We sell waterfowl gear to a national outdoor retail chain, and need a motorized spinning-wing duck decoy for next season.
It is a life-size drake mallard in landing pose, whose wings flash light and dark as they turn and draw passing birds.

1. Volume is 20,000 a year. The chain reopens prices every spring, so factory cost must start at or below US$50 with battery, and leave room for 3% off each year. Stake, remote and charger are separate.
2. Wingspan 600 to 760 mm. The wings turn at 750 rpm.
3. One charge lasts 16 hours at 5 s on, 3 s off, at a mean draw of 3.1 W. Nominal supply is 11.1 V, to suit our 12.6 V, 1 A charger with its 5.5 x 2.1 mm barrel plug.
4. Cold hands can swap the battery in the field without tools. It must pass UN 38.3 for transport.
5. It stands on our stake, whose top is square steel tube, 19 x 19 x 1.2 mm, about 16.6 mm square inside.
6. It works in wind up to 48 km/h, in rain, splashes and sun, from -15 to 40 °C. It is not submerged.
7. Mass at most 1.8 kg with battery. With the wings taken off by hand, the rest fits a bag pocket of 480 x 380 x 320 mm.
8. It obeys our 433.92 MHz hand remote and our phone app over Bluetooth. A switch on the decoy gives off and steady spin without either.
9. It cannot be heard at 20 m on a still morning.
10. The maker is a general contract manufacturer with sheet-metal, machining, casting, plastics, finishing and assembly departments, and regular suppliers of forgings, extrusions, springs, textiles, motors, batteries and electronics.

The designer's answer:

**What the wind and the wings ask**

1. *Wind.* At 48 km/h (13.3 m/s) the pressure is 0.5 x 1.225 x 13.3² = 109 Pa. A blade of about 0.0285 m² with a drag factor of 1.2 takes 3.7 N; I use 4 N, acting 194 mm from the centre plane. The flank takes about 6 N.

2. *Torque.* A blade beating air about its long axis at 750 rpm (78.5 rad/s), with a drag factor of 2, needs about 0.018 N m. The pair needs 0.04 N m, or 0.04 x 78.5 = 3.1 W at the shaft.

3. *Energy.* The brief's mean draw of 3.1 W for 16 h takes 50 Wh. Three 18650 cells of 3.5 Ah hold 3 x 3.7 x 3.5 = 39 Wh, which is too little. Three 21700 cells of 5 Ah hold 55.5 Wh. In series they give the 11.1 V asked for.

**One quiet line across the shoulders**

4. *Direct drive.* A small geared motor would be lighter, but gears whine and cost money. Two motors would need matching. One brushed motor, 45 x 70 mm with a shaft at each end, turns both wings as one axis. It is rated at 0.04 N m and stalls at 0.23 N m. The price is weight: 459 g.

5. *Bearings.* The motor's two 688-2RS bearings stand 71 mm apart and carry the wings. With wind on one wing only, the nearer one takes 4 x (194 + 35.5) / 71 = 13 N, light duty against a static rating of about 600 N.

6. *Wings that pull off.* A turned 430 stainless adapter sits on each shaft end, and the hub slides on its 6 mm tip. A 2 mm pin drives the hub and a magnet holds it, so the steel must be magnetic. Wind bends the tip most where it leaves the collar: 4 x 133 = 532 N mm over about 21 mm³, or 25 MPa. Even tripled by the sharp corner there, that is under the steel's fatigue limit of about 200 MPa.

7. *One blade for both sides.* The blade has two like faces, so turned over it is the other wing, and one white moulding serves both; only the dark print is handed. It is glass-filled polypropylene: a 1.1 mm web thickening to a 3.5 mm spar, on a round stem welded into the hub. If the stem alone carried the wind at the root, it would see 420 / 24.5 = 17 MPa. I estimate the first resonance at 950 rpm, to be tested.

**A hollow bird that carries a motor**

8. *Shell.* Injected half-shells need large tools and a long seam. Blow moulding gives a closed HDPE body with a 2.8 mm wall. One parison would reach the neck paper-thin, so the head is blown separately and hot-plate welded on.

9. *Drive mount.* If the motor hung from the belly panel, its adapters would stop the panel coming out, because they reach through the shoulders. So a 2 mm steel bracket lies inside the shell. Four M3 screws clamp the shell between panel and bracket, and both stiffen the thin wall. A fifth screw holds the drive while the panel is off.

10. *Getting it in.* The shafts are 104 mm over their ends and the belly opening is 107.5 mm long. The drive goes in lengthwise and takes a quarter turn inside.

**Stake, battery and controls in one belly panel**

11. *Place.* The belly faces down in use, which shelters the switch and battery. One ASA moulding forms the panel, battery chamber and stake post.

12. *Post.* It is 16 mm square for the 16.6 mm tube, its long corners rounded to 1 mm, with three flanges on a web so that no wall is thick. The wings stand 116 mm above its root and 45 mm ahead. With the whole weight taken there too, the moment is 8 x 116 + 16 x 45 = 1,650 N mm; over about 550 mm³ that is 3 MPa. The 2.2 mm plate around it is the soft place, so two gussets lead the load down the chamber wall.

13. *Battery.* The cells nest in a triangle inside a 54.8 x 46.8 mm welded case. Two spring clips hold it, and bronze leaves meet its terminals. A rib stops it going home reversed. O-rings seal the terminals and a silicone cap seals the jack. Its board has a fuse, cell monitor and thermistor, and allows discharge from -20 to 65 °C and charging from 0 to 45 °C.

14. *Water.* Sealing two turning shafts would add drag and cost. The 24 mm shoulder openings stay open, with at least 5 mm round the turning parts. A 3 mm hole at the tail, the lowest point on the stake, drains the body. The head hangs below the neck and still needs a drain hole at the bill. The control board is varnished, with its sockets masked.

15. *Wiring.* The control board hangs under the chamber, with a Bluetooth module, a 433 MHz receiver and a motor bridge. Rocker, button, motor and battery contacts each have a plug. The motor leads are tied to the bracket and keep a loop, so the panel lifts before they are unplugged. No wire crosses the turning joint.

**Making**

- Body and head: blow-moulded HDPE, then routed and drilled.
- Panel, battery case and cover: injection-moulded ASA.
- Blades and hubs: injection-moulded PP-GF30. Legs, eyes and curls: moulded TPE, snapped in.
- Bracket, contacts and cell straps: stamped. Adapters: turned.
- Cell holders: moulded ABS. Jack cap: moulded silicone. Circuit boards: FR4.
- Gasket and cell pad: die-cut foam.
- Bought: motor, cells, switch, button, jack, aerial, magnets, pins, seals and fasteners.

**Assembly and service**

1. Weld head to body; set three rivet nuts; snap in eyes, curls and legs.
2. Fit nuts, pilot, motor and cable tie to the bracket. Lower it in, turn it and hold it with its one screw.
3. Push the adapters in through the shoulders, tighten their set screws through two 8 mm holes, and plug these.
4. Fit switch, button, contacts and board to the panel. Connect their leads. Lay the gasket on the shell, plug in the motor, lower the panel and drive its seven screws.
5. Drop a magnet into each hub, weld in the blade and push the wing on.
6. Build the battery, weld its cover and clip it in.

For service, the panel comes off by seven screws and the drive stays put.

**Check against the brief**

- Cost: not costed; US$50 and 3% off each year need a priced parts list before release. Direct drive, one blade moulding and the blown shell serve it.
- 20,000 a year: moulds and dies suit it; output rates to be tested.
- Span: met, about 683 mm.
- 750 rpm: the motor's rating matches the calculated torque only from 11.1 V up. At 9 V the wings slow to about 625 rpm, a miss: the motor must be wound for 750 rpm at 9 V, its pulses narrowed above that voltage to hold the speed, and its fuse and cut-off reset. To be tested, as is starting in full wind.
- 16 hours: met on nominal capacity, 55.5 / 3.1 = 17.9 h. Not shown at -15 °C, where cells commonly give less than the 89% needed; the cell must be chosen by its cold discharge curve. The 3.1 W draw and life in the cold are to be tested.
- Supply and charger: met, three cells in series and a 5.5 x 2.1 mm jack.
- Battery swap: no tools; clip force, estimated at 5 N each, to be tested. UN 38.3: to be tested.
- Stake: met on the flats, 16 mm in 16.6 mm. With sharp corners the post would not enter a tube whose inside corners are rounded by more than 1 mm. Rounded to 1 mm, they clear tube corners of up to 1 + 1 = 2 mm; the fit on the stake is to be tested.
- Wind: the post's 3 MPa is low for ASA, which bears about 40. The plate round it, and the blade's fatigue at 17 MPa reversed each turn, must still be worked out; shaft movement and resonance to be tested.
- Rain and temperature: to be tested. The body drains but is not watertight.
- Sun: ASA suits it; UV-stabilised HDPE and TPE must still be specified.
- Mass: about 1.6 kg by estimate, to be weighed.
- Bag: met, about 425 x 335 x 288 mm with wings off.
- Remote and phone: to be tested; the aerial's tuning needs trimming on first boards.
- Switch: met, with off and steady spin.
- Noise: to be tested.

Weak spots still open: there is no slip clutch, so a hard strike can bruise a hub's slot. A blade breaks at an estimated 16 N on its tip. The buyer must say whether spare wings answer both; if not, the drive needs a clutch and the blade a thicker web. The wings cannot turn with the duck lying on its back, since they reach 92 mm from an axis 62 mm high. One I do not accept: switched on like that, the motor would stall and go on heating the shell with 2 x 11.1 = 22 W, too little current to blow its 2.5 A fuse. So the control board cuts the motor off once its current has stayed above 1 A for 3 s, and keeps it off until the rocker has been switched off. Running takes about 0.4 A, and a stall on a nearly flat pack still draws 2 x 9 / 11.1 = 1.6 A. Three seconds of stall give 22 x 3 = 66 J, which warms the 459 g motor by less than 1 °C. No duck may ship until tests show that the cut-off works and that the slowest start in full wind takes less than 3 s.

design.py (build123d, millimetres) builds the pieces and their assembly, and ends with product, the parts list, where each made piece names the folder of its shop programs. Its other words: bodies: what moves as one, the first standing still; joins: how the copies of a body hold; joints: a tree, each at 0 in the pose drawn; after: joints that move first; holds_by: the pair that keeps a setting, or hand, or load; flexible: thin and springy; stops: copies that meet at the end of a range; cables: drawn only; order: each copy with the way it comes from, and how far; show: about six seconds of the product at work; stands: false if it is held, hung or bolted down; mounted: what a wall, door or bench holds; comes_out: pulls right out; in_place: wound, tied or threaded where it sits; limbs: a latch, tab or flap that bends as part of its piece; yearly: how many are made in a year; spec: the ratings, loads, sizes and flows of such a product; lead: screwed in along its way; drives: what moves each axis. Part 1 of 3:

FILE: design.py
import functools
import math
from bisect import bisect
from itertools import accumulate

from build123d import *


# ================================================================ sizes
DRAFT, FLOOR_R = 0.6, 0.6  # on deep moulded walls, and where they meet their floor
SHUT_OFF = 3.5  # the lean of an edge along which one half of a mould shuts on the other
LEAN, SHUT_LEAN, DRILL_POINT = (math.tan(math.radians(angle)) for angle in (DRAFT, SHUT_OFF, 31))
M3_CLEAR, LEAD_IN, GLUE_PLAY = 3.4, 0.5, 0.1
STANDS, HANGS = (Align.CENTER, Align.CENTER, Align.MIN), (Align.CENTER, Align.CENTER, Align.MAX)

# ---- wing axis and belly plane
PANEL_PITCH = 7  # the belly rises toward the breast
PANEL_Z = 125  # the panel's face at its rear screw
BELLY = Pos(0, 0, PANEL_Z) * Rot(0, -PANEL_PITCH, 0)  # x along the panel from its rear screw, z out of its face
AXIS_U, AXIS_W = 140, -81  # both wings turn about one line across the shoulders
MOTOR = BELLY * Pos(AXIS_U, 0, AXIS_W)
AXIS_X, _, AXIS_Z = MOTOR.position

# ---- body
WALL = 2.8  # blown wall, kept even by the parison's wall programme
BODY_PULL = 15  # the blow mould opens this far from upright, toward the tail
# Sections from tail to bill: belly x, z; back x, z; y of the middle; half width; twist; fullness of belly and of back
BODY_ROWS = [
    (-118, 95, -118, 87, -15, 4, 10, 2, 2),
    (-113, 99, -112, 84, -14, 8, 10, 2, 2),
    (-99, 103, -98, 80, -10, 17, 10, 2.1, 2),
    (-72, 111, -70, 61, -2, 34, 9, 2.2, 2),
    (-43, 122, -42, 36, 2, 47, 6, 2.5, 2),
    (-1, 127, -3, 19, 2, 54, 0, 2.8, 2),
    (42, 132, 41, 7, 2, 66, 0, 3, 2),
    (84, 138, 87, 0, 1, 73, 0, 3, 2),
    (119, 143, 140, 8, 0, 75, 0, 3, 1.8),
    (141, 145, 192, 25, -1, 70, 0, 2.8, 1.8),
    (158, 143, 226, 56, -2, 61, 0, 2.5, 1.8),
    (171, 147, 240, 96, -3, 45, 0, 2.1, 1.9),
    (182, 161, 246, 126, -4, 32, 0, 2, 2),
    (196, 179, 254, 147, -8, 27, 0, 2, 2),
    (211, 191, 261, 168, -16, 26, 0, 2, 2),
    (218, 202, 268, 191, -28, 28, 0, 2, 2),
    (217, 216, 280, 210, -36, 31, 0, 2, 2),
    (215, 236, 284, 237, -42, 31, 0, 2, 2),
    (219, 255, 276, 260, -48, 25, 0, 2, 2),
    (224.5, 270, 259, 277, -55.5, 14.5, 0, 2.4, 2),
    (225.5, 293, 244, 296, -64, 12, 0, 2.8, 2.3),
    (224, 317, 236.5, 318, -71.5, 12, 0, 2.8, 2.2),
    (223.5, 327, 233.5, 327, -74, 11.5, 0, 2.3, 2.1),
    (224, 332, 231.5, 332, -75, 8, 0, 2, 2),
    (226.5, 334.5, 228.5, 334.5, -75.5, 1.5, 0, 2, 2)]
BAND_ROWS, BILL_ROW = (4, 11, 14, 17), 19  # where the trunk, the neck, the head and the face begin; and the bill
# The bill's raised edge: degrees round from its ridge, and z on its middle line. It runs back in a point at each side of the forehead and at the gape
BILL_EDGE = [[(0, 283), (27, 281), (51, 275)], [(51, 275), (99, 278), (150, 271)], [(150, 271), (165, 278), (180, 283)]]
BILL_LIP, BILL_FLARE = 1.2, 12  # its height, and how far on it runs out
COLLAR = Pos(235, -16, 179) * Rot(24, 22, 0)  # one parison would reach the neck paper-thin: the head is blown by itself and welded on here
RING_POINTS = 120
# Swellings and hollows, alike on both sides: x, z, half length, half breadth, slope, height, width of the edge
SWELLS = [
    (52, 81, 84, 29, 0, 6, 14),  # side pocket of flank feathers
    (85, 37, 68, 18, 3, 3.5, 14),  # folded scapular feathers
    (148, 67, 44, 13, 10, 2, 7),  # wing root
    (66, 116, 46, 11, 6, -2, 10)]  # hollow that the leg lies in
FAN_ROOT = [(-60, 104, 26, 14, 0, 3, 12), (-56, 82, 28, 22, 0, -3, 16)]  # the far flank is fuller at the fan and leaner under it, for the mould's draw
# Rows of feathers: x, z of the first and of the last, number, half length, half breadth, slope
FEATHERS = [
    (14, 95, 84, 99, 4, 21, 9, 6),
    (-4, 82, 108, 86, 6, 22, 9, 3),
    (8, 68, 92, 71, 5, 22, 9, -2),
    (44, 47, 116, 49, 4, 24, 8, 0),
    (56, 35, 128, 38, 4, 24, 7, 0),
    (30, 22, 150, 24, 6, 22, 6, 0),
    (-50, 58, -6, 36, 3, 20, 7, -25)]
FEATHER_HIGH, FEATHER_EDGE = 1.5, 3.2  # their fine barbs are a texture etched into the mould
# Dents in the bill, as the swellings, with z measured on its middle line
BILL_DENTS = [
    (241.5, 291, 7.5, 4, 100, 0.6, 2.5),  # rim of the nostril
    (241.5, 291, 4.5, 2.4, 100, -1.8, 1.8),  # nostril
    (227.5, 298, 34, 1.8, 92, -0.8, 1.5)]  # gape between the mandibles
CHIN_GROOVE = [(282, 0, 36, 4.5, 0, -1.2, 2.5)]  # under the bill, along z and across it
BILL_NAIL = [(329, 0, 6, 4.5, 0, 0.6, 2)]  # on top of its tip, likewise
BILL_LEAN = 0.35  # the head is turned: its far side stands higher, by so much a millimetre
# Flat seats on the skin: middle and outward direction
LEG_SEATS = [Plane((41, -56, 109), z_dir=(-2, -8, 6), x_dir=(-2, 5, 6)), Plane((18, 54, 108), z_dir=(-2, 8, 6), x_dir=(-2, -5, 6))]
PLUG_SEATS = [Plane((140, 49 * side, 136), z_dir=(1, 4.5 * side, 9), x_dir=(9, 0, -1)) for side in (-1, 1)]
EYE_SEATS = [Plane((250, -73, 241), z_dir=(0, -1, 0), x_dir=(1, 0, 0)), Plane((250, -23, 257), z_dir=(0, 8, 7), x_dir=(1, 0, 0))]
CURL_SEAT = Plane((-99, -13, 81), z_dir=(-1, 0, -2), x_dir=(2, 0, -1))
SEAT_BLEND = 7
DRAIN_SEAT, DRAIN_D = Plane((-107, -9, 101), z_dir=(-2, 1, 6)), 3  # the lowest point when it stands on its stake
SHOULDER_D = 24  # openings for the wing hubs
# Tail fan: a cupped sheet, twisted so that its near side is lower
FAN_HUB = (-62, -5)  # the feathers spread from here
FAN_LOW = (-80, -10, 87.5)  # a point of its middle surface
FAN_RISE, FAN_TWIST, FAN_CUP = 0.12, 0.21, 120  # slope toward the tip, slope across, radius across
FAN_THICK, FAN_NOTCH = 3.6, 3
FAN_FAR_EDGE = [(-44, 26), (-55, 39), (-66, 48), (-77, 56)]
FAN_TIPS = [(-88, 59), (-99, 58), (-108, 51), (-115, 42), (-122, 33), (-129, 23), (-137, 13), (-140, 2), (-141, -9),
            (-138, -26), (-129, -38), (-117, -55), (-111, -65), (-104, -75), (-89, -85), (-74, -89)]
FAN_NEAR_EDGE = [(-62, -87), (-50, -79), (-38, -65), (-30, -48), (-30, -30)]

# ---- belly panel (in the belly's plane)
PANEL_HALF = [(-6, 21.5), (62, 36.5), (77, 38.5), (90, 37.5), (133, 19)]
PANEL_NOTCH_U, PANEL_NOTCH_HALF, PANEL_R = 117.5, 7.5, 2
PANEL_T, PANEL_RIM, PANEL_WALL, PANEL_ROOT_R = 2.2, 4.4, 1.8, 1  # plate, depth of the rim, rim and chamber walls, and the radius at their roots
NUT_SCREWS = [(0, 0), (63, -31), (63, 31)]  # into rivet nuts
BRACKET_SCREWS = [(118, -17.5), (118, 17.5), (128, -12), (128, 12)]  # into the motor bracket; they clamp the shell between the panel's feet and its steel
NOTCH_SCREW = (124, 0)  # into the bracket's pilot; it keeps the drive in the body while the panel is off
SCREW_WELL_D, SCREW_WELL_DEEP, SCREW_BOSS_D, RIVET_NUT_D = 6.2, 2.4, 9, 7
PANEL_PEGS, PANEL_PEG, PANEL_PEG_TIP = [(120.5, -11), (120.5, 11)], (3, 9.5), (1.4, 4)  # they draw the bracket square; diameter and length of shank and tip
SHELL_PLAY, PEG_PLAY = 0.6, 0.2  # round the pegs in the shell; round the pegs and the pilot where they locate
POST, POST_ANGLE, POST_LONG, POST_U = 16, 62, 44, 45.5  # 16 square, for a stake of 19 x 19 x 1.2 steel tube
POST_MITRE, POST_MITRE_AT = 45, 38
POST_RIB, POST_R = 3, 1  # its flanges and web; its long corners, which clear the round ones inside the stake
GUSSET_Y, GUSSET_T, GUSSET_U, GUSSET_TOE, GUSSET_DEEP = 7, 2.1, 28, 53, 55  # under the post; they run out down the chamber's wall
SWITCH_AT, SWITCH_CUT = (14, 7), (13, 19.2)  # the standard cut-out of a 21 x 15 rocker
BUTTON_AT, BUTTON_HOLE = (24, -13.5), 8
VENT_AT, VENT_D = (-2, -11.5), 1.6
CHAMBER_U, CHAMBER = 83, (55.6, 47.8, 4)  # middle; length, width and corner radius at the mouth
CATCH_Y, CLIP_SLOT, CLIP_SLOT_DEEP = 29.5, 19, 20  # the battery's clips hook under this edge
GATE_RELIEF = (1.2, 6, 2)  # a nick in the chamber's front edge, clear of the gate mark on the battery's cover: across the edge, along it and deep
SCOOP, SCOOP_FLOOR, SCOOP_DEEP = (26, 71.6, 7), (23, 66, 4), 3.2  # dishes for the fingers beside the clips: length, width over both and corner radius
GASKET_T, GASKET_SQUEEZED, GASKET_OUT, GASKET_IN = 2, 1.4, 1.7, 1.3  # against splashes and rattle: the shell is open at the shoulders and drained
LEDGE_W = -PANEL_RIM - GASKET_SQUEEZED  # floor of the body's recess
RECESS_PLAY, RECESS_DRAFT, RECESS_HIGH, RECESS_R = 2.2, 12, 14, 0.8
OPENING_HALF = [(5.5, 21.5), (25, 26), (71, 26), (71, 31.5), (95, 31.5), (95, 26), (113, 26)]
OPENING_R, OPENING_FRONT_R = 2, 6

# ---- battery, 3 x 21700 in series, from the middle of the chamber's mouth
COVER, COVER_TOP, COVER_T = (55, 47, 3.7), 0.5, 2
CASE, CASE_WALL = (54.8, 46.8, 3.6), 1.3
CLIP_WIDE, CLIP_T, CLIP_GAP, CLIP_DEEP, CLIP_BARB, CLIP_SWING = 17.5, 1.6, 2.5, 18, 1.1, 7
CLIP_TOP, CLIP_RAMP, CLIP_LIP = 3.5, 4, 1  # the fingers lift the pack by the lips of its tabs
CELL_D, CELL_L, CELL_PLAY = 21.2, 70, 0.1
CELLS = [(-13, 9.2), (0, -9.2), (13, 9.2)]  # from the pack's plus to its minus
HOLDER_WALL, HOLDER_RING, HOLDER_PLATE, HOLDER_FOOT, HOLDER_WINDOW = 1, 3, 1.2, 4.5, 15
HOLDER_FEET, FOOT_D, SPIGOT_D, SPIGOT_HOLE = [(-19.5, 16), (19.5, 16), (0, -18.5)], 3.2, 1.8, 2
COVER_BOSS, COVER_LIP, FOOT_SOCKET = 2.2, 1, 3.7
PAD, PAD_R, PAD_Y = (20, 22, 8), 2, 4  # firm foam, squeezed by 30 % to about 25 N: it takes up the tolerances and holds the terminals against the contacts
STRAP_T, STRAP_WIDE, STRAP_TAIL, STRAP_TAIL_WIDE, STRAP_REACH, STRAP_R = 0.2, 6, 6.2, 2, 5.5, 0.3
STRAP_OVER, STRAP_SLOT = 3.5, (2.2, 0.6)
LINK_L = math.dist(*CELLS[:2])
LINK_AT = Pos(*CELLS[1]) * Rot(0, 0, math.degrees(math.atan2(CELLS[1][1] - CELLS[0][1], CELLS[1][0] - CELLS[0][0])))
TAB_AT = Pos(*CELLS[2]) * Rot(0, 0, -90)
PACK_BOARD, PACK_BOARD_T = (50, 42, 1.5), 1.2
CASE_TOP = COVER_TOP - COVER_T
CELL_TOP = CASE_TOP - COVER_BOSS - HOLDER_FOOT
PACK_BOARD_W = CELL_TOP - CELL_L - HOLDER_FOOT - PACK_BOARD_T  # its underside
CASE_FLOOR = PACK_BOARD_W - 1.8
CASE_BOTTOM = CASE_FLOOR - CASE_WALL
TERMINALS, TERMINAL_D, TERMINAL_H, TERMINAL_SHANK = [(7, 8), (7, -8)], 5, 3.5, 2.5  # plus, minus; they stand 0.4 proud of the case
SEAL_CORD, SEAL_SEAT, SEAL_BOSS_D, TERMINAL_HOLE = 1, (6.6, 1.6), 9, 5.2  # an O-ring 5 x 1 round each, squeezed by 20 %
JACK_AT, JACK_AXIS, JACK_FRONT = (18, -7.2), 6.5, 13.7  # 5.5 x 2.1 barrel socket, by its rear pin
JACK_PINS, JACK_SLOT = [(0, 0, 0), (0, -6, 0), (4.7, -3, 90)], (3, 1)
LIGHT_X = -17.5
CASE_WINDOWS = [(JACK_AT[0], JACK_AXIS, 8), (LIGHT_X, 2.4, 2.4)]  # for the charging plug and the charge light: x, height over the board, diameter
CAP_Y, CAP_T, CAP_RIM, CAP_STRAP, CAP_PLAY, CAP_TIGHT = 22.4, 0.5, 1.5, 5, 0.2, 0.2  # one clear cap, sunk in the case's side, seals both
CAP_CORK, CAP_STEM, CAP_BARB = 1.3, (6.4, 3.6, 5), (0.6, 1.2, 1.5)  # depth in the window; outside, bore and depth in the jack; height, depth and length of the light pipe's barb
THERMISTOR, THERMISTOR_HIGH, THERMISTOR_PITCH, THERMISTOR_LEAD, THERMISTOR_HOLE = (3, 4, 4), 12, 2.5, 0.5, 0.8  # its head, and how high that begins over the board
THERMISTOR_AT = Pos(*CELLS[0]) * Rot(0, 0, 40) * Pos((CELL_D + THERMISTOR[0]) / 2, 0)  # against the side of a cell
PACK_WIRE_PADS, PACK_WIRE_HOLE = [(-20, -6), (-16, -8)], 1  # from the upper tab and the upper link

# ---- chamber floor, contacts and control board, from the middle of the chamber
CHAMBER_FLOOR = CASE_BOTTOM - 3.8
CHAMBER_BOTTOM = CHAMBER_FLOOR - PANEL_WALL
FLOOR_RIB_Y, FLOOR_RIB_L, FLOOR_RIB_T = 16, 40, 1.2
OVER_TRAVEL = 0.5  # the pack is pushed so far past its catches before it meets the ribs
KEY_X, KEY_RIB, KEY_D = 12, (18, 1.2, 2.4), 3  # the rib between the terminals lands on a peg if the pack is put in the wrong way round
BOARD_BOSS_D, BOARD_BOSS_L, BOARD_PILOT = 5.8, 8, 2.3
BOARD_SCREWS = [(x, y) for x in (-23, 23) for y in (-18, 18)]
BOARD_X, BOARD_HALF, BOARD_T, BOARD_R, BOARD_HOLE = (-59, 27), 22, 1.6, 2, 3.2
BOARD_W = CHAMBER_BOTTOM - BOARD_BOSS_L - BOARD_T  # its underside
CONTACT_T, CONTACT_WIDE, CONTACT_TAG_WIDE, CONTACT_R = 0.4, 10, 2.8, 0.8
CONTACT_TAG_X, CONTACT_NECK_X, CONTACT_SCREW_X, CONTACT_ROOT_X = -30.5, -27.8, -23.8, -20
CONTACT_TAG, CONTACT_LIP, CONTACT_TURN, CONTACT_CROWN = 5, 3, 50, 0.1
CONTACT_FREE = 9  # each leaf presses with 3.5 N, and together they lift the freed pack by nearly 3
CONTACT_SEAT, CONTACT_BOSS, CONTACT_GUIDE, CONTACT_PLAY, CONTACT_WINDOW_X = 1.8, 3, 1.2, 0.2, 11.5  # the leaves are screwed on under the floor and reach up through it
CONTACT_W = CHAMBER_BOTTOM - CONTACT_SEAT
# Middle, ways, pitch and hole of each socket (JST XH, PH and XA)
SOCKETS = {"switch": ((-35, 3), 3, 2.5, 1), "motor": ((-35, 15), 2, 2.5, 1), "button": ((-35, -15), 2, 2, 0.8), "battery": ((-37, -7), 2, 2.5, 0.95)}
AERIAL_AT, AERIAL_D, AERIAL_L, AERIAL_WIRE, AERIAL_STEM, AERIAL_HOLE = (-56, 14.5), 5.5, 28, 0.8, 4, 1.1
WIRE_D = 1.3
SOCKET_HIGH, SOCKET_FLOOR, SOCKET_TAIL, PLUG_TOP = 7, 2, 3.4, 9.8

# ---- rocker 21 x 15 under a clear boot, and the pairing button
ROCKER_RIM, ROCKER_DEPTH, ROCKER_TILT, ROCKER_TABS, ROCKER_TAB_L = (21, 15, 2), 12.5, 10, (-7, 0, 7), 7.5
BOOT, BOOT_WALL = (25, 19, 6.5), 0.8
BUTTON_D, BUTTON_H, BUTTON_CAP, BUTTON_TRAVEL, BUTTON_DEPTH, BUTTON_TABS, BUTTON_TAB_L = 11, 0.8, 6, 0.6, 10, (-2, 2), 4

# ---- motor, bracket and wing coupling
MOTOR_D, MOTOR_L, MOTOR_BOSS_D, MOTOR_BOSS_L, MOTOR_SCREW_R = 45, 70, 19, 3, 15
SHAFT_D, SHAFT_END, SHAFT_FLAT, SHAFT_PLAY = 8, 52, 1, 0.02
BEARING, BEARING_RACES = (16, 5), (10.9, 11.1)  # 688-2RS
CAN_T, SHIELD_T, MOTOR_TAP, ARMATURE, COMMUTATOR, AIR_GAP = 2.5, 6.5, 5.5, (30, 40), (13, 8), 0.5
MOTOR_TAB_W = 27
MOTOR_TABS = [(-6, 28), (-12, 28)]  # along the body and along the axis
TIE_U, TIE_WIDE, TIE_T, TIE_HEAD = (115, 123.5), 2.5, 1, 4.5  # round the motor's leads and the far cheek's web, behind its window
BRACKET_T, BRACKET_R, BRIDGE_U, CHEEK_HALF, CHEEK_TOE, CHEEK_WINDOW = 2, 2, (113.5, 140), 20.5, 12, (129, -32, 12)
BRIDGE_W = LEDGE_W - WALL  # the bridge lies on the inside of the recess's floor, so that shell and panel carry the drive together
CHEEK_NECK, CHEEK_SHOULDER, CHEEK_R, BOSS_PLAY = 7, 14, 3, 0.2
CLINCH_HOLE, RIVET_NUT_HOLE, RIVET_NUT_HEAD, RIVET_NUT_L, RIVET_NUT_NECK = 4.2, 5, 0.8, 9.5, 5
PILOT_L = 6  # a clinched standoff that reaches through the shell: its screw seats on steel
ADAPTER_Y, COLLAR_D, COLLAR_L, ADAPTER_BORE, TIP_D, ADAPTER_END = 39.5, 14, 21.5, 12.7, 6, 76
SET_SCREW_Y, SET_SCREW, SET_SCREW_L = 48.5, 3, 4
KEY_PIN_Y, KEY_PIN_D, KEY_PIN_L, KEY_PIN_PLAY = 43.8, 3, 4, 0.05  # it stands into the bore, so that the adapter goes on only with its set screw over the flat
PIN_Y, PIN_D, PIN_L, PIN_OUT = 67, 2, 8, 5.3

# ---- wings
WING_TILT = 5.5
HUB_D, HUB_Y, HUB_END, HUB_BORE, HUB_SLOT = 11, 62, 108, 6.1, 2.3
HUB_FLARE = 8  # so long, inside the shoulder, it widens toward its mouth
MAGNET_D, MAGNET_L, MAGNET_LIP = 6, 4, (4.8, 0.3)  # it is shut in between the blade's stem and a lip of this bore and land
TIP_CHAMFER, FORK_PLAY = 1, 0.1  # the adapter's tip reaches through the lip to the magnet
ROOT_Y, STEM_D, SPINE_L, TIP_R = 89, 6.7, 100, 1
STEM_L = ROOT_Y - ADAPTER_END - MAGNET_L
SOCKET_L = ADAPTER_END - HUB_Y - MAGNET_LIP[1] - (HUB_BORE - MAGNET_LIP[0]) / 2 * DRILL_POINT
# A thin web that thickens toward the axis and the root. On its hub and shaft, at 6 GPa, the blade flaps at 25 Hz and swings edgewise at 53;
# turning about a level axis it would resonate at 950 rpm, 1.25 times its top speed.
BLADE_T, BLADE_WEB, RIDGE_T, THIN_ACROSS, THIN_ALONG = 3.5, 1.1, 5.5, 0.1, 0.02  # in the fork; at the edges; of the spar, run on to the root; loss a millimetre
# Blade outline, across the axis and out from the root
BLADE_SHOULDER = [(-45, 0), (-57, 20), (-72, 36), (-85, 47), (-91, 57), (-89, 68)]
BLADE_LOBE = [(-37, 187), (-39, 202), (-38, 216), (-34, 230), (-28, 243), (-21, 253)]
BLADE_CLEFT = (1, 226)
BLADE_PRIMARIES = [((19, 253), (23, 245), (22, 233)), ((29, 240), (32, 230), (31, 219)), ((35, 227), (37, 217), (35, 207)), ((39, 212), (41, 200), (39, 187))]  # tip, side, notch
BLADE_HEEL = [(89, 72), (92, 57), (86, 43), (68, 26), (54, 9), (46, 0)]
BLADE_SHIFT = -1.1  # balances the blade about the axis

# ---- legs, near and far, each measured from the middle of its seat
HEEL_D, HEEL_BEND = 16, 18  # across on the seat; and how far from it the elbow has turned into the shank
# From the seat round the heel to the ankle: x, y, z, half width, half depth. The ankle is kept under 11 through, so that it doesn't sink
SHANKS = [[(0, 0, 0, HEEL_D / 2, HEEL_D / 2), (-0.5, -3.5, 7, 6.5, 7.5), (7, -9, 13.5, 4.5, 6.5), (17, -16, 19, 4, 6.5), (26, -22, 24, 4.6, 8.5), (35, -26, 29.5, 4.1, 7.8)],
          [(0, 0, 0, HEEL_D / 2, HEEL_D / 2), (1.5, 6, 5, 6.5, 7), (5, 13, 11, 5, 6), (10, 25, 19, 4, 5.5), (14, 35, 26, 4.7, 6), (17, 43, 34, 4.9, 6.2)]]
# Outer, middle and inner toe: its middle, the end of the web on it, and the point of its claw
TOES = [[((47, -49, 50), (58, -67, 70), (62, -71, 76)), ((48, -33, 57), (60, -38, 82), (66, -41, 92)), ((44, -15, 53), (51, -8, 72), (52, -4, 76))],
        [((29, 77, 48), (43, 101, 63), (49, 106, 69)), ((31, 62, 57), (42, 80, 77), (49, 86, 85)), ((15, 41, 58), (17, 39, 77), (19, 38, 81))]]
WEB_EDGES = [[(56, -49, 72), (54, -22, 75)], [(38, 87, 67), (31, 55, 76)]]  # the middle of the outer and of the inner web's edge
# Along the foot: share of its length, half width and half depth of a toe, half depth of the web
TOE_ROWS = [(0, 3.5, 5.5, 4.6), (0.15, 4.3, 4.6, 3), (0.3, 3.8, 4.2, 2.2), (0.45, 3.8, 3.8, 1.5), (0.6, 3.2, 3, 1.3), (0.75, 3.3, 3.1, 1.2),
            (0.88, 2.8, 2.5, 1.1), (0.96, 2.6, 2.2, 1), (1, 1.2, 1, 0.5)]
ANKLE_BLEND, LEG_POINTS = 0.18, 72  # the share of the foot in which the round ankle flattens
CLAW_ROOT, CLAW_R = 5, (1.2, 2, 1.4, 0.5)  # it begins so far inside the toe; radii from there to its point
HIND_TOES = [((26, -20, 27), (24, -15, 47)), ((15, 39, 30), (14, 34, 47))]  # root and claw
HIND_ROWS = [(0, 2.2), (0.4, 2.9), (0.6, 2.8), (0.76, 2.3), (0.84, 1.5), (1, 0.5)]
SCUTE_PITCH, SCUTE_HIGH, WEB_FOLD = 3.2, 0.15, 0.3  # scales across the shanks, and folds in the webs
# A mushroom head holds each leg behind the wall, and a key stops it turning; a core through it hollows the heel
LEG_NECK, LEG_HEAD, LEG_NOSE, LEG_CORE, LEG_KEY_D, LEG_KEY_AT = (8, WALL - 0.3), (11, 1.5), (7, 5), (4.4, 3.8, 6), 3, 3.9

# ---- eyes, tail curls, access plugs
EYE_D, EYE_H = 6.5, 1.8
EYE_PEG, EYE_BARB, EYE_NOSE = 4, 0.45, 2.5
PEG_D, PEG_BARB, PEG_PITCH, PEG_NOSE, DOWEL_D, DOWEL_AT = 6, 0.6, 1, 4, 2, 5.6  # of the curls
CURL_PAD = (18, 13, 3)  # length, width and height of their common root
CURLS = [(2.5, [(-4, 1.5), (-10, 6), (-14, 13), (-11, 20), (-5, 22), (-1, 17)]),  # side, and path along and off the seat
         (-2.5, [(4, 1.5), (3, 8), (4, 16), (10, 21.5), (17, 19), (20, 10)])]
CURL_WIDE, CURL_T, CURL_TAPER = 6.5, 5, (0.35, 0.9, 1, 1, 0.85, 0.35)
PLUG_HOLE, PLUG_HEAD = 8, 11


# ================================================================ sculpted shapes
def through(rows, places, pitch):
    """Rows on smooth curves through the given ones, which lie at places; pitch(row) is the step from one to the next."""
    at = [0, *accumulate(math.dist(a, b) for a, b in zip(places, places[1:]))]
    spans = [b - a for a, b in zip(at, at[1:])]
    rates = [[(v - u) / h for u, v in zip(a, b)] for a, b, h in zip(rows, rows[1:], spans)]
    slopes = [rates[0], *([(p * k + q * h) / (h + k) for p, q in zip(a, b)] for a, b, h, k in zip(rates, rates[1:], spans, spans[1:])), rates[-1]]

    def row(s):
        k = min(bisect(at, s) - 1, len(spans) - 1)
        t, h = (s - at[k]) / spans[k], spans[k]
        return [(1 + 2 * t) * (1 - t) ** 2 * a + t * (1 - t) ** 2 * h * p + t * t * (3 - 2 * t) * b + t * t * (t - 1) * h * q
                for a, b, p, q in zip(rows[k], rows[k + 1], slopes[k], slopes[k + 1])]

    steps = [0]
    while steps[-1] < at[-1]:
        steps.append(steps[-1] + pitch(row(steps[-1])))
    return [row(s * at[-1] / steps[-1]) for s in steps]


def ease(t):
    t = min(max(t, 0), 1)
    return t * t * (3 - 2 * t)


def halves(ring, steps=None):
    """Two curves round a ring of points, from its first point to the one opposite."""
    half = len(ring) // 2
    at = [0, *accumulate(steps or [1] * half)]
    return [Edge.make_spline(ring[:half + 1], parameters=at), Edge.make_spline([ring[0], *ring[:half - 1:-1]], parameters=at)]


def sections(rings, steps=None):
    """A closed wire through each ring of points."""
    if len(rings) % 6 == 3:  # a loft through such a number of sections ripples
        rings = [ring for k, ring in enumerate(rings) if k != len(rings) // 2]
    return [Wire(halves(ring, steps)) for ring in rings]


def lofted(rings, steps=None):
    """A smooth solid through rings of points, with flat ends."""
    return Solid.make_loft(sections(rings, steps))


def lofted_in_bands(bands):
    """The same from several lofts, each of which begins with the last ring of the one before."""
    bands = [sections(rings) for rings in bands]
    return Solid(Shell([Face(bands[0][0]), *(face for wires in bands for face in Shell.make_loft(wires).faces()), Face(bands[-1][-1])]))


def limb(rows, deep=(0, 0, 1), pitch=2.5, scales=0):
    """A claw, hind toe or feather through rows (x, y, z, half width, half depth); scales: the depth of the furrows across its middle."""
    rows = through(rows, [r[:3] for r in rows], lambda row: pitch)
    spine, rings = [Vector(r[:3]) for r in rows], []
    for k, row in enumerate(rows):
        wide, high = (half - scales * (k % 2) * (0.25 < k / len(rows) < 0.68) for half in row[3:])
        along = (spine[min(k + 1, len(rows) - 1)] - spine[max(k - 1, 0)]).normalized()
        across = Vector(deep).cross(along).normalized()
        up = along.cross(across)
        rings.append([spine[k] + across * wide * math.sin(t) + up * high * math.cos(t) for t in (j * math.pi / 6 for j in range(12))])
    return lofted(rings)


def body_ring(belly_x, belly_z, back_x, back_z, y, half, twist, full_belly, full_back):
    """The middle of a section and the points round it, from the spine on."""
    middle, up = Vector((belly_x + back_x) / 2, y, (belly_z + back_z) / 2), Vector(belly_x - back_x, 0, belly_z - back_z) / 2
    c, s = math.cos(math.radians(twist)), math.sin(math.radians(twist))
    up, across = up * c - Vector(0, up.length * s, 0), (Vector(0, c, 0) + up.normalized() * s) * half
    points = []
    for k in range(RING_POINTS):
        turn = 2 * math.pi * k / RING_POINTS
        turn += 0.12 * math.sin(2 * turn)  # closer on the flanks
        c, s = -math.cos(turn), math.sin(turn)
        power = full_belly if c > 0 else full_back
        points.append(middle + (up * c + across * s) / (abs(c) ** power + abs(s) ** power) ** (1 / power))
    return middle, points


def patch(px, pz, x, z, long, broad, slope, edge):
    """How far a point lies inside an oval patch, 0 to 1, and where along it, -1 to 1."""
    dx, dz = px - x, pz - z
    if abs(dx) > long or abs(dz) > long:
        return 0, 0
    c, s = math.cos(math.radians(slope)), math.sin(math.radians(slope))
    along = (dx * c + dz * s) / long
    return ease((1 - math.hypot(along, (dz * c - dx * s) / broad)) * broad / edge), along


def swelling(x, z, patches):
    return sum(high * patch(x, z, *oval, edge)[0] for *oval, high, edge in patches)


def plumage(x, z):
    """Each feather rises toward its tip and laps over those behind."""
    high = 0
    for x0, z0, x1, z1, count, *oval in FEATHERS:
        for k in range(count):
            inside, along = patch(x, z, x0 + (x1 - x0) * k / (count - 1), z0 + (z1 - z0) * k / (count - 1), *oval, FEATHER_EDGE)
            high = max(high, FEATHER_HIGH * inside * min(0.5 - 0.7 * along, 1))
    return high


def seated(point):
    """The skin is flat under each leg, eye and plug and under the curls."""
    for seats, across in ((LEG_SEATS, HEEL_D + 2), (PLUG_SEATS, PLUG_HEAD + 4), (EYE_SEATS, EYE_D + 2), ([CURL_SEAT], CURL_PAD[0])):
        for seat in seats:
            if (away := (point - seat.origin).length - across / 2) < SEAT_BLEND:
                flat = ease(1 - away / SEAT_BLEND)
                return point - seat.z_dir * seat.z_dir.dot(point - seat.origin) * flat, flat
    return point, 0


def normals(net):
    last = len(net) - 1
    return [[(ring[(j + 1) % len(ring)] - ring[j - 1]).cross(net[min(i + 1, last)][j] - net[max(i - 1, 0)][j]).normalized() for j in range(len(ring))]
            for i, ring in enumerate(net)]


def wall_under(skin, i, j, outward):
    """How deep under a point of the skin the inside lies: a wall's thickness from it and from the dents beside it."""
    beside = [skin[i][(j + k) % RING_POINTS] for k in (-3, -2, -1, 1, 2, 3)] + [ring[j] for ring in skin[max(i - 1, 0):i + 2]]
    steps = [(-(p - skin[i][j]).dot(outward), math.dist(p, skin[i][j])) for p in beside]
    return max(down + math.sqrt(WALL ** 2 - far ** 2 + down ** 2) for down, far in steps if far < WALL)


def wall_near(skin, i, j, point, outward):
    """The same for any point by the skin, which lies there beside ring i and line j."""
    (x, y, z), (u, v, w) = point, outward
    beside = (ring[(j + k) % RING_POINTS] for ring in skin[i - 20:i + 20] for k in range(-7, 8))
    steps = [((x - a) * u + (y - b) * v + (z - c) * w, math.dist((x, y, z), (a, b, c))) for a, b, c in beside]
    return max(down + math.sqrt(WALL ** 2 - far ** 2 + down ** 2) for down, far in steps if far < WALL)


def bill_edge(turn):
    """How high the bill's edge lies, so many degrees round from its ridge: a parabola from each point to the next."""
    arch = next(arch for arch in BILL_EDGE if turn <= arch[-1][0])
    return sum(z * math.prod((turn - other) / (at - other) for other, _ in arch if other != at) for at, z in arch)


def onto_bill_edge(middles, rings, face, bill):
    """The rings from the face on, slid along the skin so that the one at bill follows the bill's edge."""
    last, lines = len(rings) - 1, []
    for j in range(RING_POINTS):
        z = bill_edge(360 * min(j, RING_POINTS - j) / RING_POINTS)
        over = [ring[j].Z - BILL_LEAN * (ring[j].Y - middle.Y) - z for middle, ring in zip(middles[face:], rings[face:])]
        k = next(k for k, high in enumerate(over) if high > 0)
        slide = face + k - over[k] / (over[k] - over[k - 1]) - bill
        places = [i + slide * ease((i - face) / (bill - face) if i < bill else 1 - (i - bill) / (last - bill) * 2) for i in range(face, last)]
        lines.append([rings[int(at)][j] * (1 - at % 1) + rings[int(at) + 1][j] * (at % 1) for at in places])
    return [*rings[:face], *map(list, zip(*lines)), rings[last]]


@functools.cache
def body_net():
    """Rings of points on the skin and on the wall's inside, band by band."""
    places = [((r[0] + r[2]) / 2, r[4], (r[1] + r[3]) / 2, r[5]) for r in BODY_ROWS]
    rows = through(BODY_ROWS, places, lambda row: 1.6 + row[5] / 45 if row[1] < BODY_ROWS[BILL_ROW][1] else 1.3)
    middles, plain = zip(*(body_ring(*row) for row in rows))
    *breaks, bill = (min(range(len(middles)), key=lambda i: math.dist(middles[i], places[row][:3])) for row in (*BAND_ROWS, BILL_ROW))
    swollen = [[seated(p + n * swelling(p.X, p.Z, SWELLS + FAN_ROOT if p.Y > 0 else SWELLS)) for p, n in zip(*ring)] for ring in zip(plain, normals(plain))]
    smooth = [[p for p, _ in ring] for ring in swollen]
    slid, outward, skin = onto_bill_edge(middles, smooth, breaks[-1], bill), normals(smooth), []
    for i, (middle, ring, ways) in enumerate(zip(middles, slid, normals(slid))):
        if i <= bill:
            relief = [plumage(p.X, p.Z) * (1 - flat) if i < breaks[2] else 0 for p, flat in swollen[i]]
        else:
            lip, carved = BILL_LIP * ease(1 - (middle - middles[bill]).length / BILL_FLARE), ease((i - bill) / 4)
            relief = [lip * ease(2 * abs(math.sin(2 * math.pi * j / RING_POINTS)) + 0.2)  # lowest where the mould parts
                      + carved * (swelling(p.X, p.Z - BILL_LEAN * (p.Y - middle.Y), BILL_DENTS) + swelling(p.Z, p.Y - middle.Y, CHIN_GROOVE if p.X < middle.X else BILL_NAIL))
                      for j, p in enumerate(ring)]
        skin.append([p + n * h for p, n, h in zip(ring, ways, relief)])
    last, spots = len(skin) - 1, [[tuple(a * (1 - t) + b * t) for a, b in zip(*pair)] for pair in zip(skin, skin[1:]) for t in (0, 0.5)]
    tip = max(i for i, middle in enumerate(middles) if (middles[last] - middle).length > WALL)
    inside = [[skin[i][j] - n * wall_under(skin, i, j, n) if i <= breaks[-1] else smooth[i][j] - n * wall_near(spots, 2 * i, j, smooth[i][j], n) for j, n in enumerate(ways)]
              for i, ways in enumerate(outward)]
    for end, near, way, share in ((0, 3, -1, 0.55), (last, tip, 1, 1)):  # small flat ends; the room stops a wall short of them
        skin[end] = plain[end]
        step = (middles[near] - middles[end]).normalized()
        inside[near + way] = [middles[end] + step * WALL * 1.05 + (p - middles[end]) * share for p in plain[end]]
    return [[net[a:b + 1] for a, b in zip(cuts, cuts[1:])]
            for net, cuts in ((skin, (0, *breaks, bill, bill + 1, last)), (inside, (2, 3, *breaks, tip, tip + 1)))]


def fan_height(x, y):
    x0, y0, z0 = FAN_LOW
    return z0 - FAN_RISE * (x - x0) + FAN_TWIST * (y - y0) + (y - y0) ** 2 / (2 * FAN_CUP)


@functools.cache
def tail_fan():
    """Sections that run out from the hub to the scalloped edge; between two feathers the fan is shorter and thinner."""
    edge, hub, rings = [*FAN_FAR_EDGE, *FAN_TIPS, *FAN_NEAR_EDGE], Vector(FAN_HUB), []
    for a, b in zip(edge, edge[1:]):
        dips = (0, 0.4, 1, 0.4) if a in FAN_TIPS and b in FAN_TIPS else (0, 0)
        for k, dip in enumerate(dips):
            ray = Vector(a) + (Vector(b) - Vector(a)) * k / len(dips) - hub
            reach, half, root = ray.length - FAN_NOTCH * dip, FAN_THICK / 2 - 0.45 * dip, 12
            side = [(root + 2, 0.8), *((root + (ray.length - 9.5 - root) * t, 1) for t in (0.33, 0.67)), (reach - 8, 1), (reach - 4, 0.95), (reach - 1.8, 0.85), (reach - 0.5, 0.55)]
            section = [(root, 0), *side, (reach, 0), *((r, -h) for r, h in reversed(side))]
            spots = [(hub + ray.normalized() * r, h) for r, h in section]
            rings.append([Vector(p.X, p.Y, fan_height(p.X, p.Y) + h * half) for p, h in spots])
    return lofted(rings, steps=[2.5, 11, 13, 13, 4, 2.2, 1.4, 1.1])


def mirrored(half):
    """A closed outline from its half on the far side."""
    return [*((x, -y) for x, y in half), *reversed(half)]


def panel_recess(wall=0):
    """The hollow in the belly that the panel lies in, or the same with the wall round it."""
    draft = math.radians(RECESS_DRAFT)
    with BuildPart() as recess:
        for rise in (-wall, RECESS_HIGH):
            with BuildSketch(Plane.XY.offset(LEDGE_W + rise)):
                Polygon(*mirrored(PANEL_HALF), align=None)
                offset(amount=RECESS_PLAY + rise * math.tan(draft) + wall / math.cos(draft), kind=Kind.INTERSECTION)
        loft(ruled=True)
        fillet(recess.edges().group_by(Axis.Z)[0], RECESS_R + wall)
    return recess.part


@functools.cache
def body_outside():
    """The skin from tail to bill, with the fan and the belly's recess."""
    skin, fan, recess = lofted_in_bands(body_net()[0]), tail_fan(), panel_recess()
    with BuildPart() as outside:
        add(skin)
        add(fan)
        add(BELLY * recess, mode=Mode.SUBTRACT)
    return outside.part


def body_holes():
    """The body's small drilled holes: a plane on the skin, and the diameter."""
    ledge = [(Plane(BELLY * Pos(*at, LEDGE_W)), d) for spots, d in ((NUT_SCREWS, RIVET_NUT_HOLE), (BRACKET_SCREWS, M3_CLEAR + PEG_PLAY),
                                                                  (PANEL_PEGS, PANEL_PEG[0] + SHELL_PLAY), ([NOTCH_SCREW], CLINCH_HOLE + PEG_PLAY)) for at in spots]
    pegs = [(Plane(seat.location * Pos(x, 0, 0) * Rot(0, 0, 90)), d) for seats, holes in ((LEG_SEATS, ((LEG_KEY_AT, LEG_KEY_D), (0, LEG_NECK[0]))), ([CURL_SEAT], ((0, PEG_D), (DOWEL_AT, DOWEL_D))))
            for seat in seats for x, d in holes]
    return [*ledge, *pegs, *((seat, PLUG_HOLE) for seat in PLUG_SEATS), (DRAIN_SEAT, DRAIN_D)]


def belly_opening():
    with BuildSketch() as opening:
        Polygon(*mirrored(OPENING_HALF), align=None)
        fillet(opening.vertices().group_by(Axis.X)[-1], OPENING_FRONT_R)
        fillet([v for v in opening.vertices() if (round(v.X, 3), round(abs(v.Y), 3)) in OPENING_HALF[:-1]], OPENING_R)
    return opening.sketch


def make_body():
    outside, hollow, under_recess, opening = body_outside(), lofted_in_bands(body_net()[1]), panel_recess(WALL), belly_opening()
    with BuildPart() as room:
        add(hollow)
        add(BELLY * under_recess, mode=Mode.SUBTRACT)
    with BuildPart() as body:
        add(outside)
        add(room.part, mode=Mode.SUBTRACT)
        with BuildSketch(Plane(BELLY).offset(LEDGE_W)):
            add(opening)
        extrude(amount=WALL + 1, both=True, mode=Mode.SUBTRACT)
        with Locations(Pos(AXIS_X, 0, AXIS_Z) * Rot(90, 0, 0)):
            Cylinder(SHOULDER_D / 2, 200, mode=Mode.SUBTRACT)
        holes = [Solid.make_cylinder(d / 2, WALL + 3, plane.offset(-WALL - 1.5)) for plane, d in body_holes()]
        add(holes, mode=Mode.SUBTRACT)
        split(bisect_by=Plane(COLLAR), keep=Keep.BOTTOM)
    return body.part


def make_head():
    """Head and bill, measured from the collar."""
    outside, hollow = (COLLAR.inverse() * lofted_in_bands(bands) for bands in body_net())
    with BuildPart() as head:
        add(outside)
        add(hollow, mode=Mode.SUBTRACT)
        with Locations(*(COLLAR.inverse() * seat.location for seat in EYE_SEATS)):
            Cylinder(EYE_PEG / 2, 2 * WALL + 3, mode=Mode.SUBTRACT)
        split(bisect_by=Plane.XY)
    return head.part


# ================================================================ legs, curls and eyes
def barbed_peg():
    """Under a seat: the first barb springs out behind the wall, or the second behind a thick one; a dowel stops it turning."""
    r, grip = PEG_D / 2, WALL + 0.1
    with BuildPart() as peg:
        with BuildSketch(Plane.XZ):
            Polygon((0, 0), (r, 0), (r, -grip), (r + PEG_BARB, -grip), (r, -grip - PEG_PITCH), (r + PEG_BARB, -grip - PEG_PITCH),
                    (r - PEG_BARB, -grip - PEG_NOSE), (0, -grip - PEG_NOSE), align=None)
        revolve(axis=Axis.Z)
        with Locations((DOWEL_AT, 0, 0)):
            Cylinder(DOWEL_D / 2, WALL, align=HANGS)
    return peg.part


def mushroom_peg():
    """Under a heel: the neck is a little shorter than the wall is thick, so that the head draws the heel tight."""
    (neck, grip), (head, lip), (nose, cone) = LEG_NECK, LEG_HEAD, LEG_NOSE
    with BuildPart() as peg:
        with BuildSketch(Plane.XZ):
            Polygon((0, 0), (neck / 2, 0), (neck / 2, -grip), (head / 2, -grip), (head / 2, -grip - lip), (nose / 2, -grip - lip - cone), (0, -grip - lip - cone), align=None)
        revolve(axis=Axis.Z)
        with Locations((LEG_KEY_AT, 0, 0)):
            Cylinder(LEG_KEY_D / 2, grip, align=HANGS)
    return peg.part


def heel_core():
    """From the nose of the peg up into the heel."""
    (mouth, end, high), low = LEG_CORE, LEG_NECK[1] + LEG_HEAD[1] + LEG_NOSE[1]
    with BuildPart() as core:
        with Locations((0, 0, -low)):
            Cone(mouth / 2, end / 2, low + high, align=STANDS)
        fillet(core.edges().sort_by(Axis.Z)[-1], end / 3)
    return core.part


def leg_rings(side):
    """Sections from the seat round the heel and along the shank, and then across the three toes and the webs between them."""
    toes, notches = [[Vector(p) for p in toe[:2]] for toe in TOES[side]], [Vector(p) for p in WEB_EDGES[side]]
    inward, half = toes[2][1] - toes[0][1], LEG_POINTS // 4
    shares = [0.35 * math.sin(t / 2) + 0.325 * (1 - math.cos(t)) for t in (math.pi * j / half for j in range(half + 1))]  # closer on the toes
    face = [*((-1, s) for s in shares[:0:-1]), *((1, s) for s in shares)]
    spots = [*((hand, s, 1) for hand, s in face), *((hand, s, -1) for hand, s in face[-2:0:-1])]
    rows, rings = through(SHANKS[side], [r[:3] for r in SHANKS[side]], lambda row: SCUTE_PITCH / 2), []
    spine = [Vector(r[:3]) for r in rows]
    for k, row in enumerate(rows):
        along, bent = (spine[min(k + 1, len(rows) - 1)] - spine[max(k - 1, 0)]).normalized(), min(spine[k].length / HEEL_BEND, 1)
        along = (along * bent + LEG_SEATS[side].z_dir * (1 - bent)).normalized()
        up = along.cross(inward).normalized()
        across = up.cross(along)
        wide, deep = (size - SCUTE_HIGH * (k % 2) * (0.35 < k / len(rows) < 0.8) for size in row[3:])
        rings.append([spine[k] + across * (hand * s * wide) + up * (way * deep * math.sqrt(abs(1 - s * s))) for hand, s, way in spots])
    ankle, shank = spine[-1], len(rings)

    def across_foot(t, r, high, web):
        roots = (ankle + across * (hand * (wide - TOE_ROWS[0][1])) for hand in (-1, 0, 1))
        at = [root * ((1 - t) * (1 - 2 * t)) + knuckle * (4 * t * (1 - t)) + end * (t * (2 * t - 1)) for root, (knuckle, end) in zip(roots, toes)]
        normal, ring = (up * (1 - ease(3 * t)) + (toes[1][1] - ankle).cross(inward).normalized() * ease(3 * t)).normalized(), []
        for hand, s, way in spots:
            span, dip = at[1 + hand] - at[1], notches[hand > 0] - (toes[1][1] + toes[1 + hand][1]) * 0.5
            out = s * (span.length + r)
            u = min(out / span.length, 1)
            ridge = min(math.exp(-(out / r) ** 2) + math.exp(-((span.length - out) / r) ** 2), 1)
            thick = web + (high - web) * ridge if u < 1 else high * math.sqrt(abs(1 - ((out - span.length) / r) ** 2))
            fold = WEB_FOLD * math.sin(3 * math.pi * u) * math.sin(math.pi * t) * (1 - ridge)
            ring.append(at[1] + span * (out / span.length) + dip * (t * t * math.sin(math.pi * u) ** (2 - t)) + normal * (way * thick + fold))
        return ring

    foot = through(TOE_ROWS, [(r[0] * (toes[1][1] - ankle).length, *r[1:]) for r in TOE_ROWS], lambda row: min(SCUTE_PITCH / 2, 0.5 + 30 * abs(1 - row[0])))
    rounder = [p - q for p, q in zip(rings[-1], across_foot(*foot[0]))]
    rings += [[p + step * (1 - ease(row[0] / ANKLE_BLEND)) for p, step in zip(across_foot(*row), rounder)] for row in foot[1:]]
    for _ in range(3):  # the shank flows into the foot
        rings[shank - 4:shank + 4] = [[(a + b * 2 + c) * 0.25 for a, b, c in zip(*rings[k - 1:k + 2])] for k in range(shank - 4, shank + 4)]
    return rings


def claw(knuckle, end, tip):
    """It grows out of the toe's end, and curves to its point."""
    knuckle, end, tip = Vector(knuckle), Vector(end), Vector(tip)
    along = (end - knuckle).normalized()
    path = (end - along * CLAW_ROOT, end, (end + tip) / 2 + along * 0.5, tip)
    return limb([(*p, r, r) for p, r in zip(path, CLAW_R)], deep=(1, 0, 0), pitch=1.5)


def leg_seat(side):
    return Pos(-LEG_SEATS[side].origin) * LEG_SEATS[side].location


def make_leg(side):
    """One skin from the heel to the edge of the webs, with three claws and a hind toe; side 0 is the near one."""
    seat, (root, point), rings = leg_seat(side), map(Vector, HIND_TOES[side]), leg_rings(side)
    wires = sections(rings)
    skin = Solid(Shell([Face(wires[0]), *Shell.make_loft(wires).faces(), Face.make_surface_from_curves(*halves(rings[-1]))]))
    hind_toe = limb([(*(root + (point - root) * t), r, r) for t, r in HIND_ROWS], deep=(1, 0, 0), pitch=1.5)
    parts, core = [seat * mushroom_peg(), *(claw(*toe) for toe in TOES[side]), hind_toe], seat * heel_core()
    with BuildPart() as leg:
        add(skin)
        for part in parts:
            add(part)
        add(core, mode=Mode.SUBTRACT)
    return leg.part


def make_curls():
    """The drake's two curled tail feathers on their common root."""
    long, wide, high = CURL_PAD
    feathers = [limb([(x, y, z, CURL_WIDE / 2 * s, CURL_T / 2 * s) for (x, z), s in zip(path, CURL_TAPER)], deep=(0, 1, 0), pitch=1.6)
                for y, path in CURLS]
    peg = barbed_peg()
    with BuildPart() as curls:
        with BuildSketch():
            Ellipse(long / 2, wide / 2)
        extrude(amount=high)
        fillet(curls.edges().sort_by(Axis.Z)[-1], high / 2)
        add([*feathers, peg])
    return curls.part


def make_eye():
    r, grip = EYE_PEG / 2, WALL + 0.1
    with BuildPart() as eye:
        with BuildSketch(Plane.XZ):
            with BuildLine():
                Polyline((0, EYE_H), (0, -grip - EYE_NOSE), (r - EYE_BARB, -grip - EYE_NOSE), (r + EYE_BARB, -grip - 0.3), (r + EYE_BARB, -grip), (r, -grip), (r, 0), (EYE_D / 2, 0), (EYE_D / 2, 0.4))
                TangentArc((0, EYE_H), (EYE_D / 2, 0.4), tangent=(1, 0))
            make_face()
        revolve(axis=Axis.Z)
    return eye.part


# ================================================================ wings: y runs out along the axis, x toward the breast
def blade_outline():
    with BuildSketch() as outline:
        with BuildLine():
            Line(BLADE_HEEL[-1], BLADE_SHOULDER[0])
            Spline(BLADE_SHOULDER)
            Line(BLADE_SHOULDER[-1], BLADE_LOBE[0])
            Spline(BLADE_LOBE)
            Line(BLADE_LOBE[-1], BLADE_CLEFT)
            notch = BLADE_CLEFT
            for tip, side, after in BLADE_PRIMARIES:
                Line(notch, tip)
                ThreePointArc(tip, side, after)
                notch = after
            Line(notch, BLADE_HEEL[0])
            Spline(BLADE_HEEL)
        make_face()
        tips = [BLADE_LOBE[-1], *(tip for tip, *_ in BLADE_PRIMARIES)]
        fillet([v for v in outline.vertices() if (round(v.X, 3), round(v.Y, 3)) in tips], TIP_R)
    return outline.sketch

def make_blade():
    """A web and its spar, on a round stem that runs out into a spine. Both faces are alike: turned over, it is the other wing."""
    outline, held = blade_outline(), HUB_END - ROOT_Y
    with BuildPart() as blade:
        extrude(Pos(BLADE_SHIFT, 0, -BLADE_T / 2) * outline, amount=BLADE_T, dir=(0, 0, 1))
        for edge, face in ((-1, -1), (1, -1), (-1, 1), (1, 1)):
            split(bisect_by=Plane((0, 0, face * RIDGE_T / 2), z_dir=(edge * THIN_ACROSS, THIN_ALONG, 2 * face)), keep=Keep.BOTTOM)
        extrude(Pos(BLADE_SHIFT, 0, -BLADE_WEB / 2) * outline, amount=BLADE_WEB, dir=(0, 0, 1))
        with BuildSketch():
            r, end, tip = STEM_D / 2, STEM_D / 2 - (held + STEM_L) * LEAN, (RIDGE_T - THIN_ALONG * SPINE_L) / 2 - 0.1
            Polygon((0, -STEM_L), (end - 0.3, -STEM_L), (end, 0.3 - STEM_L), (r, held), (tip, SPINE_L), (0, SPINE_L), align=None)
        revolve(axis=Axis.Y)
    return blade.part


def make_hub(cored=0):
    """One end slips over the adapter and its pin, the other is a fork for the blade. cored: how much smaller the socket is before it is drilled."""
    long, fork, seat = HUB_END - HUB_Y, HUB_END - ROOT_Y, ADAPTER_END - HUB_Y
    bore, stem, tip = (HUB_BORE - cored) / 2, (STEM_D + FORK_PLAY) / 2, HUB_D / 2 - (long - HUB_FLARE) * LEAN
    floor, lip = bore - SOCKET_L * LEAN if cored else bore, MAGNET_LIP[0] / 2
    with BuildPart() as hub:
        with BuildSketch(Plane.XZ):
            Polygon((lip, seat), (lip, SOCKET_L + (floor - lip) * DRILL_POINT), (floor, SOCKET_L), (bore, LEAD_IN + cored / 2), (HUB_BORE / 2 + LEAD_IN, 0),
                    (HUB_D / 2 + HUB_FLARE * SHUT_LEAN, 0), (HUB_D / 2, HUB_FLARE), (tip, long - 2), (tip - 0.8, long), (stem + 0.3, long), (stem, long - 0.3),
                    (stem - (long - seat) * LEAN, seat), align=None)
        revolve(axis=Axis.Z)
        with BuildSketch(Plane.XZ):
            half = (BLADE_T + FORK_PLAY) / 2
            Polygon((-half, long - fork), (half, long - fork), (half + fork * LEAN, long), (-half - fork * LEAN, long), align=None)
        extrude(amount=HUB_D, both=True, mode=Mode.SUBTRACT)
        with BuildSketch(Plane.XZ):  # the pin's slot, flared at its mouth
            half, deep = HUB_SLOT / 2, PIN_Y - HUB_Y + PIN_D
            Polygon((-half - 0.6, 0), (half + 0.6, 0), (half + deep * LEAN, 1), (half, deep), (-half, deep), (-half - deep * LEAN, 1), align=None)
        extrude(amount=-HUB_D, mode=Mode.SUBTRACT)
    return hub.part


def make_adapter():
    """A collar on the motor's shaft, and the tip that the hub is pushed on."""
    long, r, tip, collar = ADAPTER_END - ADAPTER_Y, SHAFT_D / 2, TIP_D / 2, COLLAR_D / 2
    with BuildPart() as adapter:
        with BuildSketch(Plane.XZ):
            Polygon((0, ADAPTER_BORE + r * DRILL_POINT), (r, ADAPTER_BORE), (r, LEAD_IN), (r + LEAD_IN, 0), (collar - LEAD_IN, 0), (collar, LEAD_IN),
                    (collar, COLLAR_L - LEAD_IN), (collar - LEAD_IN, COLLAR_L), (tip, COLLAR_L), (tip, long - TIP_CHAMFER), (tip - TIP_CHAMFER, long), (0, long), align=None)
        revolve(axis=Axis.Z)
        for y, d in ((SET_SCREW_Y, SET_SCREW), (KEY_PIN_Y, KEY_PIN_D)):
            with Locations(Pos(0, 0, y - ADAPTER_Y) * Rot(0, 90, 0)):
                Cylinder(d / 2, COLLAR_D, align=STANDS, mode=Mode.SUBTRACT)
        with Locations(Pos(0, 0, PIN_Y - ADAPTER_Y) * Rot(90, 0, 0)):
            Cylinder(PIN_D / 2, COLLAR_D, mode=Mode.SUBTRACT)
    return adapter.part


# ================================================================ motor and bracket, about the wing axis
def cheek_corners():
    top = BRIDGE_W - AXIS_W
    rear, front = (u - AXIS_U for u in BRIDGE_U)
    return [(front, top), (front, top - CHEEK_NECK), (CHEEK_HALF, CHEEK_SHOULDER), (CHEEK_HALF, -CHEEK_TOE), ((MOTOR_BOSS_D + BOSS_PLAY) / 2 + 1, -CHEEK_TOE),
            ((MOTOR_BOSS_D + BOSS_PLAY) / 2, 0), (-(MOTOR_BOSS_D + BOSS_PLAY) / 2, 0), (-(MOTOR_BOSS_D + BOSS_PLAY) / 2 - 1, -CHEEK_TOE),
            (-CHEEK_HALF, -CHEEK_TOE), (-CHEEK_HALF, CHEEK_SHOULDER), (rear, top - CHEEK_NECK), (rear, top)]


def make_bracket():
    """A bridge under the belly with two forked cheeks that take the motor's bosses."""
    top, corners = BRIDGE_W - AXIS_W, cheek_corners()
    window_u, window_w, window_d = CHEEK_WINDOW
    with BuildPart() as bracket:
        with BuildSketch(Plane.XZ) as cheek:
            Polygon(*corners, align=None)
            fillet([v for v in cheek.vertices() if abs(v.Y) > 1 and v.Y < top - 1], CHEEK_R)
            Circle((MOTOR_BOSS_D + BOSS_PLAY) / 2, mode=Mode.SUBTRACT)
            with Locations((-MOTOR_SCREW_R, 0), (MOTOR_SCREW_R, 0)):
                Circle(M3_CLEAR / 2, mode=Mode.SUBTRACT)
            with Locations((window_u - AXIS_U, window_w - AXIS_W)):
                Circle(window_d / 2, mode=Mode.SUBTRACT)
        extrude(amount=MOTOR_L, both=True)
        with BuildSketch(Plane.YZ):
            with Locations((0, top - 100)):
                RectangleRounded(MOTOR_L + 2 * BRACKET_T, 200, BRACKET_R + BRACKET_T)
                RectangleRounded(MOTOR_L, 200 - 2 * BRACKET_T, BRACKET_R, mode=Mode.SUBTRACT)
        extrude(amount=2 * CHEEK_HALF, both=True, mode=Mode.INTERSECT)
        with Locations(*((u - AXIS_U, y, top) for u, y in (*BRACKET_SCREWS, NOTCH_SCREW))):
            Hole(CLINCH_HOLE / 2, BRACKET_T)
        with Locations(*((u - AXIS_U, y, top) for u, y in PANEL_PEGS)):
            Hole((PANEL_PEG[0] + PEG_PLAY) / 2, BRACKET_T)
    return bracket.part


def make_motor_case():
    """The can with its two magnets, both end shields and the brush tags."""
    half, r, inner = MOTOR_L / 2, MOTOR_D / 2, MOTOR_L / 2 - SHIELD_T
    seat = half + MOTOR_BOSS_L - BEARING[1]
    with BuildPart() as case:
        with BuildSketch():
            Polygon((r, 0), (r, half - 1), (r - 1, half), (MOTOR_BOSS_D / 2, half), (MOTOR_BOSS_D / 2, half + MOTOR_BOSS_L), (BEARING[0] / 2, half + MOTOR_BOSS_L),
                    (BEARING[0] / 2, seat), (BEARING[0] / 2 - 1.2, seat), (BEARING[0] / 2 - 1.2, inner), (r - CAN_T, inner), (r - CAN_T, 0), align=None)
            mirror(about=Plane.XZ)
        revolve(axis=Axis.Y)
        with BuildSketch(Plane.XZ):
            Circle(r - CAN_T / 2)
            Circle(ARMATURE[0] / 2 + AIR_GAP, mode=Mode.SUBTRACT)
            Rectangle(MOTOR_D, MOTOR_D / 4, mode=Mode.SUBTRACT)
        extrude(amount=ARMATURE[1] / 2, both=True)
        for u, y in MOTOR_TABS:
            with Locations((u, y, MOTOR_TAB_W)):
                Box(0.5, 2.8, MOTOR_TAB_W - math.sqrt((r - CAN_T / 2) ** 2 - u * u), align=HANGS)
        with Locations(*(Pos(u, half * side, 0) * Rot(-90 * side, 0, 0) for u in (-MOTOR_SCREW_R, MOTOR_SCREW_R) for side in (-1, 1))):
            Cylinder(1.5, MOTOR_TAP, align=HANGS, mode=Mode.SUBTRACT)
    return case.part


def make_motor_rotor():
    """Shaft with a flat at each end, five-slot armature and commutator."""
    r = (SHAFT_D - SHAFT_PLAY) / 2
    with BuildPart() as rotor:
        with Locations(Rot(90, 0, 0)):
            Cylinder(r, 2 * SHAFT_END)
        chamfer(rotor.edges().filter_by(GeomType.CIRCLE), 0.4)
        with Locations(*((0, side * (SHAFT_END + ADAPTER_Y + 2) / 2, SHAFT_D / 2 - SHAFT_FLAT) for side in (-1, 1))):
            Box(SHAFT_D, SHAFT_END - ADAPTER_Y - 2, SHAFT_D, align=STANDS, mode=Mode.SUBTRACT)
        with BuildSketch(Plane.XZ):
            Circle(ARMATURE[0] / 2)
            with PolarLocations(ARMATURE[0] / 2, 5):
                Rectangle(5, 2, mode=Mode.SUBTRACT)
        extrude(amount=ARMATURE[1] / 2, both=True)
        with Locations(Pos(0, ARMATURE[1] / 2, 0) * Rot(-90, 0, 0)):
            Cylinder(COMMUTATOR[0] / 2, COMMUTATOR[1], align=STANDS)
    return rotor.part


def make_ring(bore, outside):
    """One ring of a ball bearing."""
    with BuildPart() as ring:
        Cylinder(outside / 2, BEARING[1], align=STANDS)
        Hole(bore / 2)
    return ring.part


# ================================================================ belly panel and what it carries
def panel_outline():
    with BuildSketch() as outline:
        Polygon(*mirrored(PANEL_HALF), align=None)
        with Locations((PANEL_NOTCH_U, 0)):
            Rectangle(40, 2 * PANEL_NOTCH_HALF, align=(Align.MIN, Align.CENTER), mode=Mode.SUBTRACT)
        fillet(outline.vertices(), PANEL_R)
    return outline.sketch


def tapered(size, top, bottom, grow=0, floor_r=0):
    """A block with round corners that narrows downward by the draft; size holds at the top."""
    long, wide, r = size
    with BuildPart() as block:
        with BuildSketch(Plane.XY.offset(top)):
            RectangleRounded(long + 2 * grow, wide + 2 * grow, r + grow)
        extrude(amount=bottom - top, taper=DRAFT)
        if floor_r:
            fillet(block.faces().sort_by(Axis.Z)[0].edges(), floor_r)
    return block.part
